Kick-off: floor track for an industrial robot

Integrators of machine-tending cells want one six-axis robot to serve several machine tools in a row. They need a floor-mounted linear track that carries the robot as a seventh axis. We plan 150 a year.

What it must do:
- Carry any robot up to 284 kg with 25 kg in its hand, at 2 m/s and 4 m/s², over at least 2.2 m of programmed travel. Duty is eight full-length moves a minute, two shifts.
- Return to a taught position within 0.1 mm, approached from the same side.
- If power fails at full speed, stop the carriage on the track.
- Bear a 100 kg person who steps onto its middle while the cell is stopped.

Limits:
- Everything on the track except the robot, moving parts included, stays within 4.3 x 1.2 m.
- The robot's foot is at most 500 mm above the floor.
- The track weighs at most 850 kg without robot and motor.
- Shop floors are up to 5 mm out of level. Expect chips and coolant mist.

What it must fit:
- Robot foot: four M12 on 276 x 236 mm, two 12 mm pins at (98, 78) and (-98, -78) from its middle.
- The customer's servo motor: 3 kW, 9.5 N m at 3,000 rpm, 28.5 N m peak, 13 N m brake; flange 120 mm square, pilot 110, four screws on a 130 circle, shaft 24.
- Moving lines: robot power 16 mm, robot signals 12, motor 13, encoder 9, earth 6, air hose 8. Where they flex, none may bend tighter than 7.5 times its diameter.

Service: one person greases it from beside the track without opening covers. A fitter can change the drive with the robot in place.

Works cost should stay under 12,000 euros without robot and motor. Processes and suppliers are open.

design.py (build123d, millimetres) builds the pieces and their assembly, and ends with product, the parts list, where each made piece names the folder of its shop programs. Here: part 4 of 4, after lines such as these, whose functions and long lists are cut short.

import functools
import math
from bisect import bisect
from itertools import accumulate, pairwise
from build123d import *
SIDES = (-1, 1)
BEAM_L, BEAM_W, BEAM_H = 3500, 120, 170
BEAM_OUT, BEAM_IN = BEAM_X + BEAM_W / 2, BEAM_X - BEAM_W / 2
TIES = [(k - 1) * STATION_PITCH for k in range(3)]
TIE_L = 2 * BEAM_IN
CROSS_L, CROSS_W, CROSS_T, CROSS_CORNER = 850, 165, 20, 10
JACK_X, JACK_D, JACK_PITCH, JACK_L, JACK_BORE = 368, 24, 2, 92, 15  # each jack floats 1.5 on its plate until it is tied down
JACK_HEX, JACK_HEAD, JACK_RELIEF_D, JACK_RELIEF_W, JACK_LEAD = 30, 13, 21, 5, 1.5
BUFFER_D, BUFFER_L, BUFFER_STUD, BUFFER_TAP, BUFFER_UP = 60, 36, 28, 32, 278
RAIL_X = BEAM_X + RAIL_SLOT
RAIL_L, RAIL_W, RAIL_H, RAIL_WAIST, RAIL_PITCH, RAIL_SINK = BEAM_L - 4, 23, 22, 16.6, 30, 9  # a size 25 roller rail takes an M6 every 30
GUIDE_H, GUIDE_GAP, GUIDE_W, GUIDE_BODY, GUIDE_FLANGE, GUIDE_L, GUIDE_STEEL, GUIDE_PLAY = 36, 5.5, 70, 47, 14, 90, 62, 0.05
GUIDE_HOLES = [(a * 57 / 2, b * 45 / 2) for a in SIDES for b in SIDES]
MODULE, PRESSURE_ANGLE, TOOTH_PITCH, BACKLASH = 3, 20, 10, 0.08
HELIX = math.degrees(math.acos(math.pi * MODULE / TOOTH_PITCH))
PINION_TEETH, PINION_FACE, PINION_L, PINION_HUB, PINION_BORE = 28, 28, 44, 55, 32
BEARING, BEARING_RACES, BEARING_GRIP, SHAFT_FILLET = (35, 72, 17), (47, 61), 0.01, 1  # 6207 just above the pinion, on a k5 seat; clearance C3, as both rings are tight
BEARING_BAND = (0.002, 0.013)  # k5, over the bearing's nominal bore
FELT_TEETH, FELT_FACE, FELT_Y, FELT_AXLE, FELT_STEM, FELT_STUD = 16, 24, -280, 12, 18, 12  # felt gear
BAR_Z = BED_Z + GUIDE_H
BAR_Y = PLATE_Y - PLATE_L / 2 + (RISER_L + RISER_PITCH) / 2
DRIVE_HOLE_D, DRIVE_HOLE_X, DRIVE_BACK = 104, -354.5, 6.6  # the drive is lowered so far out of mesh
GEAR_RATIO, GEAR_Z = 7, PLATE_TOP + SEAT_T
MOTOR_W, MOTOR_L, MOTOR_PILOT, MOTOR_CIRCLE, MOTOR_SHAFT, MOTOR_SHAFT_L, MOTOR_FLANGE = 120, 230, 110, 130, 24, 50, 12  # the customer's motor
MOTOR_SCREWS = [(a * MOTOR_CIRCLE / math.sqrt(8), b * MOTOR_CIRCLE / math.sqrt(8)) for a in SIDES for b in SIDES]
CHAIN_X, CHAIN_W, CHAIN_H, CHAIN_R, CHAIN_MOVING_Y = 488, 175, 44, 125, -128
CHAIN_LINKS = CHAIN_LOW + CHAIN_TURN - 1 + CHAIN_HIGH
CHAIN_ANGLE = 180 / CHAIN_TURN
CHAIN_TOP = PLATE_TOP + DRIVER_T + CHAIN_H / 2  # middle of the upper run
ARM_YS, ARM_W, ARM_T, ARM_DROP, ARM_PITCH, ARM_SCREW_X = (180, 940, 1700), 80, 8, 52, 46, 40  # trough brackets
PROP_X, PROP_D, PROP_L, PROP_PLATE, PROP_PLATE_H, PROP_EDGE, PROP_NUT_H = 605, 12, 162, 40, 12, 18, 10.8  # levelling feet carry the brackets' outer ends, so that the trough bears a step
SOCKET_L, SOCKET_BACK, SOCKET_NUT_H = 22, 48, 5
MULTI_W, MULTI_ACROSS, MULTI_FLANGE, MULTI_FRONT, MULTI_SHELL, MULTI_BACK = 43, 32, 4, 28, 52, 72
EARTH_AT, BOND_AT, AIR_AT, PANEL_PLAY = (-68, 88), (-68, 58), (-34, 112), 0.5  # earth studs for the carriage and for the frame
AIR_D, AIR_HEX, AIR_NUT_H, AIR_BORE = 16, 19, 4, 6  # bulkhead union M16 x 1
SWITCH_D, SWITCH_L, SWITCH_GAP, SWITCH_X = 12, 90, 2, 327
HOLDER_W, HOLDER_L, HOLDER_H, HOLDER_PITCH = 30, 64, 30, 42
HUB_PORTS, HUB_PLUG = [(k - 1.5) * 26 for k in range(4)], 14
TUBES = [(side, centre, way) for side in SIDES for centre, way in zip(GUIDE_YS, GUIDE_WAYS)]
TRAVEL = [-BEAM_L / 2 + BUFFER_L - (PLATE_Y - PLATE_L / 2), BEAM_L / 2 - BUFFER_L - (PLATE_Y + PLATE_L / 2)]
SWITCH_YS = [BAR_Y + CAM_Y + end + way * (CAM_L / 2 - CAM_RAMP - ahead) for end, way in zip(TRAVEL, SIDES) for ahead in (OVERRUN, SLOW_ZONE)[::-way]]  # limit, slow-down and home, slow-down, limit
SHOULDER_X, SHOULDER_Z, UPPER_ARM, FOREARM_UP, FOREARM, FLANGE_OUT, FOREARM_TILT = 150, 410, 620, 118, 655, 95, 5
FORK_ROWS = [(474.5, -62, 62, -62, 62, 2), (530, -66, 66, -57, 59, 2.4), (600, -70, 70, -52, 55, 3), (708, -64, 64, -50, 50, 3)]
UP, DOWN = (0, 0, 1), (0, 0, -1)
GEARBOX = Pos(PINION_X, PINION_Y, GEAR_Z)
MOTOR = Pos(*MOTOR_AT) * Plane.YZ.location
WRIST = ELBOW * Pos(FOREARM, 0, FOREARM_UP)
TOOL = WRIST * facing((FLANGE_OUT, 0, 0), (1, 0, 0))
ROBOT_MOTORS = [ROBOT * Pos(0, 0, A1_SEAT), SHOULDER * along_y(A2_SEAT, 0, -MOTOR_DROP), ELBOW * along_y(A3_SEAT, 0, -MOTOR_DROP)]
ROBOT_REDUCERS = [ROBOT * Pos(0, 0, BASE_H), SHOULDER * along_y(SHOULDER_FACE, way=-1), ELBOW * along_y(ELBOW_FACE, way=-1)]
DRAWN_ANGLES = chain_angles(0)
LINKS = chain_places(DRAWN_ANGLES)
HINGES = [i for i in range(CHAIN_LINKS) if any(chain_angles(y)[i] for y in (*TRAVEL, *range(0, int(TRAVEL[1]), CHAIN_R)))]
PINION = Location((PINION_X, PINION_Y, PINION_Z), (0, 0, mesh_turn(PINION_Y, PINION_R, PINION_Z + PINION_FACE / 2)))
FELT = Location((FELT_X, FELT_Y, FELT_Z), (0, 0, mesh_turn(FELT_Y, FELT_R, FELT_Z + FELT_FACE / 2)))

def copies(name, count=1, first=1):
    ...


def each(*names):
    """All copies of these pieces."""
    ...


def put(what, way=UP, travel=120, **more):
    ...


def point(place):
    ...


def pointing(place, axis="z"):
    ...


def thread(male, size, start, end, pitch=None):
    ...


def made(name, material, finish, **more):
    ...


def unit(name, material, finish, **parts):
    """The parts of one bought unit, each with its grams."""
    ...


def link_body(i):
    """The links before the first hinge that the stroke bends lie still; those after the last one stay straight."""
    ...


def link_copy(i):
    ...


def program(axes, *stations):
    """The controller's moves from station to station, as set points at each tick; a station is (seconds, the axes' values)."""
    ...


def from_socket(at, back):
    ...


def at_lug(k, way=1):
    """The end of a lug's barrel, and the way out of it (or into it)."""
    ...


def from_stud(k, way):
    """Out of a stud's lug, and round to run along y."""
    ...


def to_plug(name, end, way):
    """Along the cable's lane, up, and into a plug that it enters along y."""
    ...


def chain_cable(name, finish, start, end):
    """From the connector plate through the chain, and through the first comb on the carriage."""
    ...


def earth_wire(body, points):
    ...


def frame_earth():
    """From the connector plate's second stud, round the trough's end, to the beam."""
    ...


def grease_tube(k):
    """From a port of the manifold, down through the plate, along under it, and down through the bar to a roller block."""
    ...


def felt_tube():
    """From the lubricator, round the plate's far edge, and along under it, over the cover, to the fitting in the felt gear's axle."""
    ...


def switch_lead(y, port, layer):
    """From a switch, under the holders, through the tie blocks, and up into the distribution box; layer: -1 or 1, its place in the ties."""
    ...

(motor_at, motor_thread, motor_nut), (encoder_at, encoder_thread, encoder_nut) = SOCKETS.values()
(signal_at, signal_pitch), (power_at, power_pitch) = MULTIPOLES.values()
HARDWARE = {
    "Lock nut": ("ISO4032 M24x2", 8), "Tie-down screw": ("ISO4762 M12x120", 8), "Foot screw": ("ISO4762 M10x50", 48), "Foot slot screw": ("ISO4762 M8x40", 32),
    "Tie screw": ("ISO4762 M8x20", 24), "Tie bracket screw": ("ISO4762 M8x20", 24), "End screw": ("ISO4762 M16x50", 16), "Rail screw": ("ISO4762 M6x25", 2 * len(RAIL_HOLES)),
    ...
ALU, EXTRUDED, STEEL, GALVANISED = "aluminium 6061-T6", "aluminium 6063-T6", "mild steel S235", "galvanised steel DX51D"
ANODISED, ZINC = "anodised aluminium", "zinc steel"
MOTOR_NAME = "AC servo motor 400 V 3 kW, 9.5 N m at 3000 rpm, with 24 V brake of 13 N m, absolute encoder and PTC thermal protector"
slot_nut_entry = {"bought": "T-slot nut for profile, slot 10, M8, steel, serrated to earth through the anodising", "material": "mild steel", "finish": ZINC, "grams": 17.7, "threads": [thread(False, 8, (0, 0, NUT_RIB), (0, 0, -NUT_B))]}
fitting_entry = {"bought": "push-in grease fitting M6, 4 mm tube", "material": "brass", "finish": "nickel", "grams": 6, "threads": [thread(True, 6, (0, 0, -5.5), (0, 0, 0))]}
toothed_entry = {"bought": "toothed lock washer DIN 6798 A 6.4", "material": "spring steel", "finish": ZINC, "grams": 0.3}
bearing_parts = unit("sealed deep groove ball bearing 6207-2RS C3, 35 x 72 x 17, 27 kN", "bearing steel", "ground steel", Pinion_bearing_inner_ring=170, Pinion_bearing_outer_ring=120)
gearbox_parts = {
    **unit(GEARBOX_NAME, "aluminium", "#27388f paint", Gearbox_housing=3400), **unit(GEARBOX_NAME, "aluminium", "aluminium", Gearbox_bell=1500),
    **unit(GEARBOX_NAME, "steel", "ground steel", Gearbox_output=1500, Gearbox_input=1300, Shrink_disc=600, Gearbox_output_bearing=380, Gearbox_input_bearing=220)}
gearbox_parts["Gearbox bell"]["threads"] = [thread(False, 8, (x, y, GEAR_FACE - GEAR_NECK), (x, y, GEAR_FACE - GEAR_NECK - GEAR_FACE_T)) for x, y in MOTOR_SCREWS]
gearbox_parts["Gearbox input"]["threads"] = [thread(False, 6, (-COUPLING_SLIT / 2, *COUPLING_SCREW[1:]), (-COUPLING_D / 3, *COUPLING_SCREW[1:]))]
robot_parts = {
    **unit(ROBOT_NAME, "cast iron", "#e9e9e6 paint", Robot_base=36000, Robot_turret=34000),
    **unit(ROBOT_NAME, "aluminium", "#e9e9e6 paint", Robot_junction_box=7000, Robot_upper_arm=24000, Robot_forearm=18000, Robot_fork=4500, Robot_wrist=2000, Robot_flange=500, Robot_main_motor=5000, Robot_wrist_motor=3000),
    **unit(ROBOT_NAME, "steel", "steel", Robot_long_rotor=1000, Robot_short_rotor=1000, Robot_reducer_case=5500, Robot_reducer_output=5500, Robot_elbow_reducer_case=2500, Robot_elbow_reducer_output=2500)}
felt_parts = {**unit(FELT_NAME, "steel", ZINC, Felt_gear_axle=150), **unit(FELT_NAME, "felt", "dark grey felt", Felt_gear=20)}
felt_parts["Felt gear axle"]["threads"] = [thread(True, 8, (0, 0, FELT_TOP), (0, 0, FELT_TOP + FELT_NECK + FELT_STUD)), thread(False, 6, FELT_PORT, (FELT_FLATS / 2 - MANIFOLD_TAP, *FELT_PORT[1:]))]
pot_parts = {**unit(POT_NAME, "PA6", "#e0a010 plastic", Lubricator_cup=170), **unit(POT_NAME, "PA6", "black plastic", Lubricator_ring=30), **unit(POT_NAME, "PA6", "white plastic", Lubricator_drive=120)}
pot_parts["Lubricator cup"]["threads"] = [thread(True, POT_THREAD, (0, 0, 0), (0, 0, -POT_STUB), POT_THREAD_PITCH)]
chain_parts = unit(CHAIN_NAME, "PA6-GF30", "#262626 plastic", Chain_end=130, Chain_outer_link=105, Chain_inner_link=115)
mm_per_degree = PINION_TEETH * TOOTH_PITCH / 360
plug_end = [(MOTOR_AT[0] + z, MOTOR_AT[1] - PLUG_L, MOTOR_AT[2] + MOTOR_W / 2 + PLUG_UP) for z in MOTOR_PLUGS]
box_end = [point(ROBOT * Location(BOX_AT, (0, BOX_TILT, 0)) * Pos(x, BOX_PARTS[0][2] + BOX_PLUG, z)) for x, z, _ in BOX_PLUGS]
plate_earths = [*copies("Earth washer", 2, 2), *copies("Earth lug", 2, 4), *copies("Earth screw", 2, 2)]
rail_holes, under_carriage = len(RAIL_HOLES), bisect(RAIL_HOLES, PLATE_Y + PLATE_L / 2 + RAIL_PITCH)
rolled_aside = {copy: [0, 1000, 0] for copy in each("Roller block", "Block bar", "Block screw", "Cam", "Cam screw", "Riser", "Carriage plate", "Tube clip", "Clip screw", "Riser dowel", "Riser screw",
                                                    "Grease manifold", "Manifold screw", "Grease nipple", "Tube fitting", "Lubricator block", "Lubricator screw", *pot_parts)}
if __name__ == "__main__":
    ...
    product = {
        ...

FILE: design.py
        "pieces": {
            # Beams, ties and posts are sawn from extrusion that comes anodised; ends, seats and threads stay bare, and carry the earth
            **made("Drive beam", EXTRUDED, ANODISED), **made("Beam", EXTRUDED, ANODISED), **made("Tie", EXTRUDED, ANODISED), **made("Tie bracket", EXTRUDED, ANODISED), **made("Post", EXTRUDED, ANODISED), **made("Bearer", EXTRUDED, "aluminium"),
            **made("Cross plate", STEEL, ZINC, threads=[thread(False, JACK_D, (s * JACK_X, 0, CROSS_T), (s * JACK_X, 0, 0), JACK_PITCH) for s in SIDES]),
            **made("Levelling screw", "free-cutting steel 11SMnPb30", ZINC, threads=[thread(True, JACK_D, (0, 0, 0), (0, 0, JACK_L - JACK_RELIEF_W), JACK_PITCH)]),
            **made("Foot block", STEEL, ZINC), **made("Floor plate", STEEL, "blackened steel"), **made("End plate", STEEL, ZINC),
            **made("Rail nut strip", STEEL, "steel"), **made("Rack nut strip", STEEL, ZINC), **made("Rack strip", ALU, ANODISED), **made("Rack", "steel C45", "steel"), **made("Rack guard", "stainless steel 304", "stainless steel"),
            **made("Tread cover", "aluminium 5052-H32", "aluminium"), **made("Trough", STEEL, ZINC), **made("Trough bracket", STEEL, ZINC, threads=[thread(False, PROP_D, (PROP_X - BEAM_OUT, 0, 0), (PROP_X - BEAM_OUT, 0, -ARM_T))]), **made("Connector plate", GALVANISED, ZINC),
            **made("Switch holder", ALU, ANODISED, threads=[thread(False, SWITCH_D, (SWITCH_X - BEAM_OUT, 0, HOLDER_H / 2), (SWITCH_X - BEAM_OUT, 0, -HOLDER_H / 2), 1)]),
            **made("Cam", "alloy steel 42CrMo4", "blackened steel"), **made("Block bar", ALU, ANODISED), **made("Riser", ALU, ANODISED), **made("Carriage plate", ALU, ANODISED),
            **made("Robot pad", ALU, ANODISED), **made("Gearbox plate", STEEL, ZINC), **made("Draw block", STEEL, ZINC), **made("Pinion", "case-hardening steel 16MnCr5", "steel"),
            **made("Pinion shaft", "alloy steel 42CrMo4", "steel"), **made("Bearing quill", "structural steel S355", "blackened steel"),
            **made("End washer", "free-cutting steel 11SMnPb30", ZINC), **made("Pinion guard", STEEL, ZINC), **made("Chain driver", STEEL, ZINC),
            **made("Grease manifold", ALU, ANODISED), **made("Lubricator block", ALU, ANODISED),
            **{name: {"bought": standard, "finish": ZINC} for name, (standard, _) in HARDWARE.items()},
            "Beam slot nut": slot_nut_entry, "Tie slot nut": slot_nut_entry, "Strip slot nut": slot_nut_entry,
            "Toothed washer": toothed_entry, "Earth washer": toothed_entry,
            "Pinion lock washer": {"bought": "toothed lock washer DIN 6798 A 10.5", "material": "spring steel", "finish": ZINC, "grams": 1},
            "Key": {"bought": "parallel key DIN6885 A 10 x 8 x 32, steel C45", "material": "steel C45", "finish": "steel", "grams": 19},
            "Buffer": {"bought": "rubber stop buffer 60 x 36 with M10 stud, 75 J", "material": "rubber", "finish": "black rubber", "grams": 190, "threads": [thread(True, 10, (0, 0, 0), (0, 0, -BUFFER_STUD))]},
            "Trough foot": {"bought": "levelling foot M12 x 150, steel, 40 plate", "material": "mild steel", "finish": ZINC, "grams": 200, "threads": [thread(True, PROP_D, (0, 0, PROP_L), (0, 0, PROP_PLATE_H))]},
            "Rail": {"bought": f"profile rail 25 for roller blocks, holes at {RAIL_PITCH}, 3496 long", "material": "bearing steel", "finish": "ground steel", "grams": 11500},
            "Rail cap": {"bought": "plastic hole cap for profile rail 25, M6, 11 x 2.5", "material": "acetal (POM)", "finish": "grey plastic", "grams": 0.3},
            "Roller block": {"bought": "recirculating roller block 25, flanged, preloaded and sealed, 27 kN", "material": "bearing steel", "finish": "ground steel", "grams": 750,
                             "threads": [thread(False, 8, (x, y, GUIDE_H), (x, y, GUIDE_H - GUIDE_FLANGE)) for x, y in GUIDE_HOLES]},
            **chain_parts,
            "Motor connector": {"bought": "circular power connector M23, 6 poles, 630 V 28 A, panel, with back shell and gland, IP67", "material": "brass", "finish": "nickel", "grams": 130,
                                "threads": [thread(True, motor_thread, (0, 0, 0), (0, 0, -SOCKET_L), 1.5)]},
            "Encoder connector": {"bought": "circular signal connector M17, 17 poles, 60 V 3 A, panel, with back shell and gland, IP67", "material": "brass", "finish": "nickel", "grams": 70,
                                  "threads": [thread(True, encoder_thread, (0, 0, 0), (0, 0, -SOCKET_L), 1.5)]},
            "Robot power connector": {"bought": "rectangular connector size 16 B, 40 poles and earth, 690 V 16 A, panel, with closed shell and gland, IP65", "material": "aluminium", "finish": "grey paint", "grams": 420},
            "Robot signal connector": {"bought": "rectangular connector size 10 B, 42 poles and earth, 250 V 10 A, panel, with closed shell and gland, IP65", "material": "aluminium", "finish": "grey paint", "grams": 320},
            **{name: {"bought": f"lock nut M{size} x 1.5", "material": "brass", "finish": "nickel", "grams": grams, "threads": [thread(False, size, (0, 0, 0), (0, 0, SOCKET_NUT_H), 1.5)]}
               for name, size, grams in (("Motor connector nut", motor_thread, 12), ("Encoder connector nut", encoder_thread, 8))},
            "Cable comb": {"bought": "strain relief comb 92 wide, screw-on, with its cable ties", "material": "PA6-GF30", "finish": "black plastic", "grams": 50},
            "Air bulkhead": {"bought": "push-in bulkhead union for 8 mm air tube, M16 x 1", "material": "brass", "finish": "nickel", "grams": 35, "threads": [thread(True, AIR_D, (0, 0, 0), (0, 0, -SOCKET_L), 1)]},

            "Bulkhead nut": {"bought": "panel nut M16 x 1", "material": "brass", "finish": "nickel", "grams": 4, "threads": [thread(False, AIR_D, (0, 0, 0), (0, 0, AIR_NUT_H), 1)]},
            "Earth lug": {"bought": "crimp cable lug for 6 mm2, 6.4 hole, long neck", "material": "copper, tinned", "finish": "tin", "grams": 2.1},
            "Tube clip": {"bought": "nylon P-clip 4 mm, 10 wide, M4, black", "material": "PA6", "finish": "black plastic", "grams": 0.55},
            "Tie block": {"bought": "clip-in cable tie block for slot 10, with its cable tie", "material": "PA6", "finish": "black plastic", "grams": 4},
            "Proximity switch": {"bought": "inductive proximity switch M12, 24 V PNP, normally closed, 4 mm, with plug", "material": "brass", "finish": "nickel", "grams": 45, "threads": [thread(True, SWITCH_D, (0, 0, -1), (0, 0, 8 - SWITCH_L), 1)]},
            "Switch box": {"bought": "passive sensor distribution box, M12 ports, 24 V", "material": "PBT-GF30", "finish": "black plastic", "grams": 150},
            "Grease nipple": {"bought": "grease nipple M6, DIN 71412 A, straight", "material": "zinc steel", "finish": ZINC, "grams": 3.1, "threads": [thread(True, 6, (0, 0, -5.5), (0, 0, 0))]},
            "Tube fitting": fitting_entry, "Felt axle fitting": fitting_entry,
            **unit(MOTOR_NAME, "aluminium", "#d8d8d6 paint", Servo_motor=10000), **unit(MOTOR_NAME, "steel", "steel", Servo_rotor=3000),
            **gearbox_parts, **bearing_parts, **felt_parts, **pot_parts, **robot_parts,
        },
        "bodies": {
            "frame": each("Drive beam", "Beam"),
            "carriage": each("Roller block", "Block bar", "Block screw", "Riser", "Carriage plate", "Tube clip", "Clip screw", "Riser screw", "Riser dowel", "Robot pad", "Pad screw", "Pad dowel", "Cam", "Cam screw", "Gearbox plate",
                             "Gearbox plate washer", "Gearbox plate screw", "Draw block", "Draw block screw", "Draw screw", "Draw nut", "Gearbox housing", "Gearbox bell", "Gearbox output bearing", "Gearbox input bearing",
                             "Gearbox screw", "Servo motor", "Motor screw", "Felt gear axle", "Felt axle nut", "Felt axle fitting", "Pinion guard", "Pinion guard screw", "Chain driver", "Driver screw", "Moving end screw", "Grease manifold",
                             "Manifold screw", "Grease nipple", "Tube fitting", "Lubricator block", "Lubricator screw", *pot_parts, "Bearing quill", "Quill screw", "Pinion bearing outer ring", "Cable comb", "Comb screw",
                             "Locating pin", "Robot base", "Robot junction box", "Robot washer", "Robot screw") + ["Robot reducer case-1", "Chain end-2", *plate_earths],
            **{link_body(h): [link_copy(i) for i in range(CHAIN_LINKS) if link_body(i) == link_body(h)] for h in HINGES},
            "pinion": each("Gearbox output", "Shrink disc", "Pinion shaft", "Pinion bearing inner ring", "Key", "Pinion", "End washer", "Pinion lock washer", "Pinion screw"),
            "track rotor": ["Gearbox input-1", "Servo rotor-1", "Coupling screw-1"],
            "felt gear": ["Felt gear-1"],
            "turret": ["Robot turret-1", "Robot main motor-1", "Robot main motor-2", "Robot reducer output-1", "Robot reducer case-2"],
            "upper arm": ["Robot upper arm-1", "Robot reducer output-2", "Robot elbow reducer output-1"],
            "forearm": ["Robot forearm-1", "Robot main motor-3", "Robot elbow reducer case-1", *each("Robot wrist motor")],
            "fork": ["Robot fork-1"], "wrist": ["Robot wrist-1"], "flange": ["Robot flange-1"],
            "A1 rotor": ["Robot long rotor-1"], "A2 rotor": ["Robot short rotor-1"], "A3 rotor": ["Robot short rotor-2"],
        },
        "joins": [
            ["Pinion shaft-1", "Gearbox output-1", "press"],  # the shaft slides in, then the shrink disc's screws clamp it; drawn as the press fit that results
            ["Servo rotor-1", "Gearbox input-1", "clamp"],
            ["Pinion-1", "Pinion shaft-1", "press"], ["Pinion bearing inner ring-1", "Pinion shaft-1", "press"], ["Pinion bearing outer ring-1", "Bearing quill-1", "press"],
            *[[dowel, "Carriage plate-1", "press"] for dowel in each("Riser dowel", "Pad dowel")],
            *[[dowel, f"Rack-{k // 2 + 1}", "press"] for k, dowel in enumerate(each("Rack dowel"))],
            *[[pin, pad_copy, "press"] for pin, pad_copy in zip(each("Locating pin"), each("Robot pad")[::2])],
            *[[cap_copy, f"Rail-{k // rail_holes + 1}", "press"] for k, cap_copy in enumerate(each("Rail cap"))],
            *[[tie_block_copy, "Beam-1", "clamp"] for tie_block_copy in each("Tie block")],
        ],
        "tolerances": {"together": [["Rack", "Rack strip"], ["Robot pad", "Carriage plate"], ["Riser", "Carriage plate"], ["Riser", "Block bar"]],
                       "Pinion shaft": {"features": [{"at": [(BEARING[0] + BEARING_GRIP) / 2, 0, PINION_L + BEARING[2] / 2], "size": [round(limit - BEARING_GRIP, 3) for limit in BEARING_BAND]}]}},
        "joints": [
            {"name": "track", "type": "slide", "on": "frame", "moves": "carriage", "at": [RAIL_X, BAR_Y, BAR_Z], "axis": [0, 1, 0], "range": TRAVEL},
            {"name": "pinion", "type": "hinge", "on": "carriage", "moves": "pinion", "at": point(GEARBOX), "axis": [0, 0, 1]},
            {"name": "track rotor", "type": "hinge", "on": "carriage", "moves": "track rotor", "at": point(MOTOR), "axis": [1, 0, 0]},
            {"name": "felt gear", "type": "hinge", "on": "carriage", "moves": "felt gear", "at": point(FELT), "axis": [0, 0, 1]},
            # The robot's own ranges; its controller keeps the arm clear of the track, which it meets when A2 leans past about 130 degrees
            {"name": "A1", "type": "hinge", "on": "carriage", "moves": "turret", "at": point(ROBOT_REDUCERS[0]), "axis": [0, 0, 1], "range": [-165, 165]},
            {"name": "A2", "type": "hinge", "on": "turret", "moves": "upper arm", "at": point(ROBOT_REDUCERS[1]), "axis": [0, 1, 0], "range": [-85, 155]},
            {"name": "A3", "type": "hinge", "on": "upper arm", "moves": "forearm", "at": point(ROBOT_REDUCERS[2]), "axis": [0, 1, 0], "range": [-95, 73]},
            {"name": "A4", "type": "hinge", "on": "forearm", "moves": "fork", "at": point(WRIST * Pos(FORK_ROWS[0][0] - FOREARM, 0, 0)), "axis": pointing(WRIST, "x"), "range": [-210, 210]},
            {"name": "A5", "type": "hinge", "on": "fork", "moves": "wrist", "at": point(WRIST), "axis": [0, 1, 0], "range": [-135, 135]},
            {"name": "A6", "type": "hinge", "on": "wrist", "moves": "flange", "at": point(TOOL), "axis": pointing(TOOL), "range": [-2700, 2700]},
            *[{"name": f"A{k + 1} rotor", "type": "hinge", "on": on, "moves": f"A{k + 1} rotor", "at": point(place), "axis": pointing(place)} for k, (on, place) in enumerate(zip(("turret", "turret", "forearm"), ROBOT_MOTORS))],
            # The chain rolls with the carriage; its lower run lies on the trough's floor from buffer to buffer
            *[{"name": link_body(i), "type": "hinge", "on": link_body(i - 1), "moves": link_body(i), "at": point(LINKS[i]), "axis": [1, 0, 0], "range": [-DRAWN_ANGLES[i], CHAIN_ANGLE - DRAWN_ANGLES[i]], "limp": True} for i in HINGES],
        ],
        "loops": [{"between": [link_body(CHAIN_LINKS - 1), "carriage"], "at": [CHAIN_X, CHAIN_MOVING_Y, CHAIN_TOP], "axis": [1, 0, 0]}],
        "stops": [{"joint": "track", "at": TRAVEL[0], "between": ["Carriage plate-1", "Buffer-1"]}, {"joint": "track", "at": TRAVEL[1], "between": ["Carriage plate-1", "Buffer-3"]}],
        "couples": [
            {"follows": "pinion", "drive": "track", "ratio": -1 / mm_per_degree, "between": ["Pinion-1", "Rack-2"]},
            {"follows": "felt gear", "drive": "track", "ratio": -360 / (FELT_TEETH * TOOTH_PITCH), "between": ["Felt gear-1", "Rack-2"]},
            {"follows": "track rotor", "drive": "pinion", "ratio": GEAR_RATIO, "between": ["Gearbox input-1", "Gearbox output-1"], "unit": True},
            {"follows": "A1 rotor", "drive": "A1", "ratio": -81, "between": ["Robot long rotor-1", "Robot reducer output-1"], "unit": True},
            {"follows": "A2 rotor", "drive": "A2", "ratio": 101, "between": ["Robot short rotor-1", "Robot reducer output-2"], "unit": True},
            {"follows": "A3 rotor", "drive": "A3", "ratio": -81, "between": ["Robot short rotor-2", "Robot elbow reducer output-1"], "unit": True},
        ],
        "drives": [
            # 9.5 N m, 28.5 at peak, through 7:1 at 94 % on a 44.56 radius; the heaviest robot asks 2.4 kN at 4 m/s2
            {"joint": "track", "by": ["Servo motor-1", "Servo rotor-1"], "rated": 1400, "peak": 4200, "speed": 2000, "brake": True},
            {"joint": "A1", "by": ["Robot main motor-1", "Robot long rotor-1"], "rated": 400, "peak": 1000, "speed": 220, "brake": True},
            {"joint": "A2", "by": ["Robot main motor-2", "Robot short rotor-1"], "rated": 520, "peak": 1400, "speed": 250, "brake": True},
            {"joint": "A3", "by": ["Robot main motor-3", "Robot short rotor-2"], "rated": 270, "peak": 680, "speed": 300, "brake": True},
            {"joint": "A4", "by": ["Robot wrist motor-1", "Robot fork-1"], "rated": 40, "peak": 90, "speed": 550, "brake": True},
            {"joint": "A5", "by": ["Robot fork-1", "Robot wrist-1"], "rated": 35, "peak": 80, "speed": 550, "brake": True},
            {"joint": "A6", "by": ["Robot wrist-1", "Robot flange-1"], "rated": 20, "peak": 50, "speed": 600, "brake": True},
        ],
        "tools": [{"on": "Robot flange-1", "at": point(TOOL), "payload_kg": 7}],
        # Supplies, all from the robot's cabinet, which holds the breakers, the amplifiers and the two-channel circuit of stop buttons and cell doors (it brakes the axes, then takes the torque off):
        # - 400 V three-phase, 7 A rated and 21 A peak, from the track's amplifier, with the 24 V 0.8 A brake pair: motor connector, orange 13 mm cable (4 x 2.5 + 2 x 1 mm2), the servo motor's power plug;
        # - 5 V 0.2 A and data for the track's absolute encoder: encoder connector, green 9 mm cable, the motor's signal plug;
        # - the robot's six motors and brakes, 400 V 12 A and 24 V 3 A: robot power connector, black 16 mm cable, its junction box, and on by its own harness
        # - the robot's encoders and tool signals, 24 V 1 A: robot signal connector, grey 12 mm cable, the junction box;
        # - protective earth, 6 mm2: from one stud of the connector plate to the carriage plate, and on to the junction box; from the other stud to the beam, whose serrated
        #   slot nuts pass it to the feet and the drive beam, and the posts' bare threads to the cover;
        # - 6 bar air from the bulkhead to the junction box;
        # - 24 V 0.1 A for the two limit and the two slow-down switches: four yellow leads to the distribution box, whose socket goes to the controller's inputs.
        # The four connectors differ in size and form, so that no plug fits another's socket.
        "cables": [
            chain_cable("earth", "green rubber", from_stud(0, 1), [at_lug(3, -1)]),
            chain_cable("air", "blue plastic", from_socket(AIR_AT, SOCKET_L), to_plug("air", box_end[1], -1)),
            chain_cable("motor", "orange rubber", from_socket(motor_at, SOCKET_BACK), to_plug("motor", plug_end[1], 1)),
            chain_cable("encoder", "green rubber", from_socket(encoder_at, SOCKET_BACK), to_plug("encoder", plug_end[0], 1)),
            chain_cable("robot signals", "grey rubber", from_socket(signal_at, MULTI_BACK), to_plug("robot signals", box_end[2], -1)),
            chain_cable("robot power", "black rubber", from_socket(power_at, MULTI_BACK), to_plug("robot power", box_end[3], -1)),
            frame_earth(),
            earth_wire("carriage", [at_lug(4), *to_plug("earth", box_end[0], -1)]),
            felt_tube(),
            *[grease_tube(k) for k in range(len(TUBES))],
            *[switch_lead(y, HUB_PORTS[port], layer) for y, port, layer in zip(SWITCH_YS, (1, 0, 3, 2), (-1, 1, 1, -1))],
        ],
        "order": [
            # Screws on the carriage and in the drive go in with thread locker. The frame is set down on the floor plates, which come from below here
            put("Cross plate"), put("Lock nut"), put("Levelling screw", travel=150), put(each("Drive beam", "Beam"), travel=250),
            put(each("Beam slot nut", "Strip slot nut", "Rack nut strip", "Rail nut strip", "Tie block"), (0, -1, 0), BEAM_L + 20),
            put("Foot block", travel=220), put("Foot screw"), put(copies("Foot slot screw", 16), (-1, 0, 0), 50), put(copies("Foot slot screw", 16, 17), (1, 0, 0), 50),
            *[step for k in range(len(TIES)) for step in (
                {"group": f"tie {k + 1}", "steps": [
                    put([f"Tie-{k + 1}"]), put(copies("Tie slot nut", 8, 8 * k + 1), (1, 0, 0), TIE_L + 20),
                    *[s for j, way in enumerate(SIDES) for s in (put(copies("Tie bracket", 2, 4 * k + 2 * j + 1), (0, way, 0), 40), put(copies("Tie screw", 4, 8 * k + 4 * j + 1), (0, way, 0), 40))]]},
                put([f"@tie {k + 1}"], travel=250))],
            put(copies("Tie bracket screw", 12), (-1, 0, 0), 30), put(copies("Tie bracket screw", 12, 13), (1, 0, 0), 30),
            put("Post", travel=250), put("Post screw", DOWN, 45), put("Floor plate", DOWN, 30), put("Tie-down washer"), put("Tie-down screw", travel=150),
            # The reference rail is pushed against its shoulder and the racks against their rib; the second rail's screws stay slack
            put("Rail"), put("Rail screw"), put(copies("Rail cap", rail_holes), travel=10), put("Rack strip"), put("Strip screw"), *[put([rack_copy], (0, -math.sin(math.radians(HELIX)), math.cos(math.radians(HELIX))), 60) for rack_copy in each("Rack")[::-1]],
            put("Rack screw"), put("Rack dowel"), put("Rack guard"), put("Rack guard screw"),
            put("Roller block", (0, -1, 0), 1400), put("Block bar"), put("Block screw"), put("Cam", DOWN, 30), put("Cam screw", DOWN, 30),
            put("Bearer"), put("Bearer screw"),
            {"group": "plate", "steps": [put("Carriage plate"), put("Tube clip", DOWN, 20), put("Clip screw", DOWN, 20)]},
            put("Riser"), put(["@plate"]), put("Riser dowel"), put("Riser screw"),
            {"group": "manifold", "steps": [put("Grease manifold"), put("Grease nipple", travel=20), put(copies("Tube fitting", 6), (0, -1, 0), 20)]}, put(["@manifold"]), put("Manifold screw"),
            {"group": "lubricator", "steps": [put("Lubricator block"), put(["Tube fitting-7"], (0, 1, 0), 20), put(each(*pot_parts), (1, 0, 0), 30)]}, put(["@lubricator"]), put("Lubricator screw"),
            # The carriage is rolled along, and the second rail is tightened and capped where it leaves it; the grease tubes are laid and primed. Only then is the cover fed under it
            put(each("Rail cap")[rail_holes + under_carriage:], travel=10), put(copies("Rail cap", under_carriage, rail_holes + 1), travel=10, aside=rolled_aside),
            put(["Tread cover-1"], (0, -1, 0), 1800), put(["Tread cover-2"]), put(copies("Cover screw", 8), aside=rolled_aside), put(copies("Cover screw", 8, 9)),
            put("Robot pad"), put("Pad dowel"), put("Pad screw"), put("Locating pin"),
            # The shrink disc is tightened last, so that the shaft stays where its bearing holds it
            {"group": "shaft", "steps": [put("Pinion shaft"), put(each(*bearing_parts), DOWN, 70)]},
            {"group": "drive", "steps": [
                put("Gearbox plate"), put("Bearing quill", travel=130), put("Quill screw", travel=30), put(["@shaft"], travel=170), put("Key", pointing(PINION, "x"), 30), put("Pinion", DOWN, 60),
                put("End washer", DOWN, 20), put("Pinion lock washer", DOWN, 20), put("Pinion screw", DOWN, 40), put(each(*gearbox_parts), travel=150), put("Gearbox screw", travel=130)]},
            {"put": ["@drive"], "path": [[-DRIVE_BACK, 0, 0], [0, 0, 220]]},
            put("Gearbox plate washer", travel=40), put("Gearbox plate screw", travel=50), put("Draw block"), put("Draw block screw"), put("Draw nut"), put("Draw screw", (1, 0, 0), 70),
            {"group": "felt", "steps": [put(each(*felt_parts)), put("Felt axle nut", travel=30)]}, put(["@felt"], DOWN, 110), put("Felt axle fitting", (1, 0, 0), 20),
            put("Pinion guard", (-1, 0, 0), 60), put("Pinion guard screw", DOWN, 130),
            *[s for k, way in ((1, -1), (3, 1)) for s in (put(copies("End plate", 2, k), (0, way, 0), 60), put(copies("End screw", 8, 4 * k - 3), (0, way, 0), 70), put(copies("Buffer", 2, k), (0, -way, 0), 40))],
            put("Switch holder", (1, 0, 0), 50), put("Holder screw", (1, 0, 0), 50), put("Proximity switch", travel=100), put("Switch nut", travel=55), put("Switch box", (1, 0, 0), 50), put("Switch box screw", (1, 0, 0), 50),
            put("Trough bracket", (1, 0, 0), 50), put("Trough bracket screw", (1, 0, 0), 30), put("Trough foot", DOWN, 45), put("Trough foot nut", travel=40), put("Trough", travel=200), put("Trough screw", travel=180),
            {"group": "connectors", "steps": [
                put("Connector plate"), put(each("Motor connector", "Encoder connector", "Air bulkhead"), (0, -1, 0), 60), put(each("Motor connector nut", "Encoder connector nut", "Bulkhead nut"), (0, 1, 0), 60),
                *[step for k, way in ((1, 1), (2, -1)) for step in (
                    put([f"Earth stud-{k}"], (0, -way, 0), 40),
                    *[put([copy], (0, way, 0), 40) for copy in (f"Toothed washer-{2 * k - 1}", f"Earth nut-{2 * k - 1}", f"Earth lug-{k}", f"Toothed washer-{2 * k}", f"Earth nut-{2 * k}")])]]},
            put(["@connectors"], travel=200), put("Connector plate screw", travel=180), put(each("Robot signal connector", "Robot power connector"), (0, -1, 0), 110), put("Connector screw", (0, -1, 0), 40),
            put("Chain driver"), put("Driver screw"), put(each(*chain_parts), travel=350), put("Moving end screw"),
            {"put": each("Fixed end screw"), "path": [[0, 0, 170], [260, 0, 0]]}, put("Fixed end nut", DOWN, 20),
            put("Cable comb"), put("Comb screw"), *[put(plate_earths[k:k + 2]) for k in (0, 2, 4)], *[put([copy], (1, 0, 0), 30) for copy in ("Earth washer-1", "Earth lug-3", "Earth screw-1")],
            # The customer adds the motor and the robot to the finished track; the robot's junction box comes off for two of its screws
            {"put": ["Servo motor-1", "Servo rotor-1"], "path": [[MOTOR_SHAFT_L + 5, 0, 0], [0, 0, 200]]},
            *[{"put": [screw_copy], "path": [[40, 0, 0], [0, math.copysign(100, y), 0]]} for screw_copy, (y, _) in zip(each("Motor screw"), MOTOR_SCREWS)], put("Coupling screw", (0, 1, 0), 70),
            put(each(*[name for name in robot_parts if name != "Robot junction box"]), travel=300),
            *[{"put": [copy], "path": [[0, 0, up], [400 * way, 0, 0]]} for name, up in (("Robot washer", 5), ("Robot screw", 45)) for copy, way in zip(each(name), (1, -1, -1, 1))],
            {"put": each("Robot junction box"), "path": [[-40, 0, 0], [-60, 0, 300]]},
        ],
        "show": list(program(("track", "A1", "A2", "A3", "A4", "A5", "A6"),
                             (1.3, (-560, -50, 45, 10, 0, 30, 90)), (0.7, (-560, -70, 5, 0, 60, 45, 0)), (2.2, (900, -150, 45, 10, 0, 30, -180)), (2, (0, 0, 0, 0, 0, 0, 0)))),
        "carries": [{"on": each("Robot pad"), "newtons": 3100}, {"on": ["Tread cover-1"], "newtons": 1000}],  # a robot of 284 kg with 25 kg in hand; a person
        "stands": False,
        "mounted": each("Floor plate"),  # anchored to the floor, inside the robot cell's fence
        "spec": {"grams": 923000, "volts": 400, "watts": 3000, "loads": [{"joint": "pinion", "newton_metres": 187}]},  # the track's 730 kg; motor 13 kg and robot 180 kg are estimates
    }
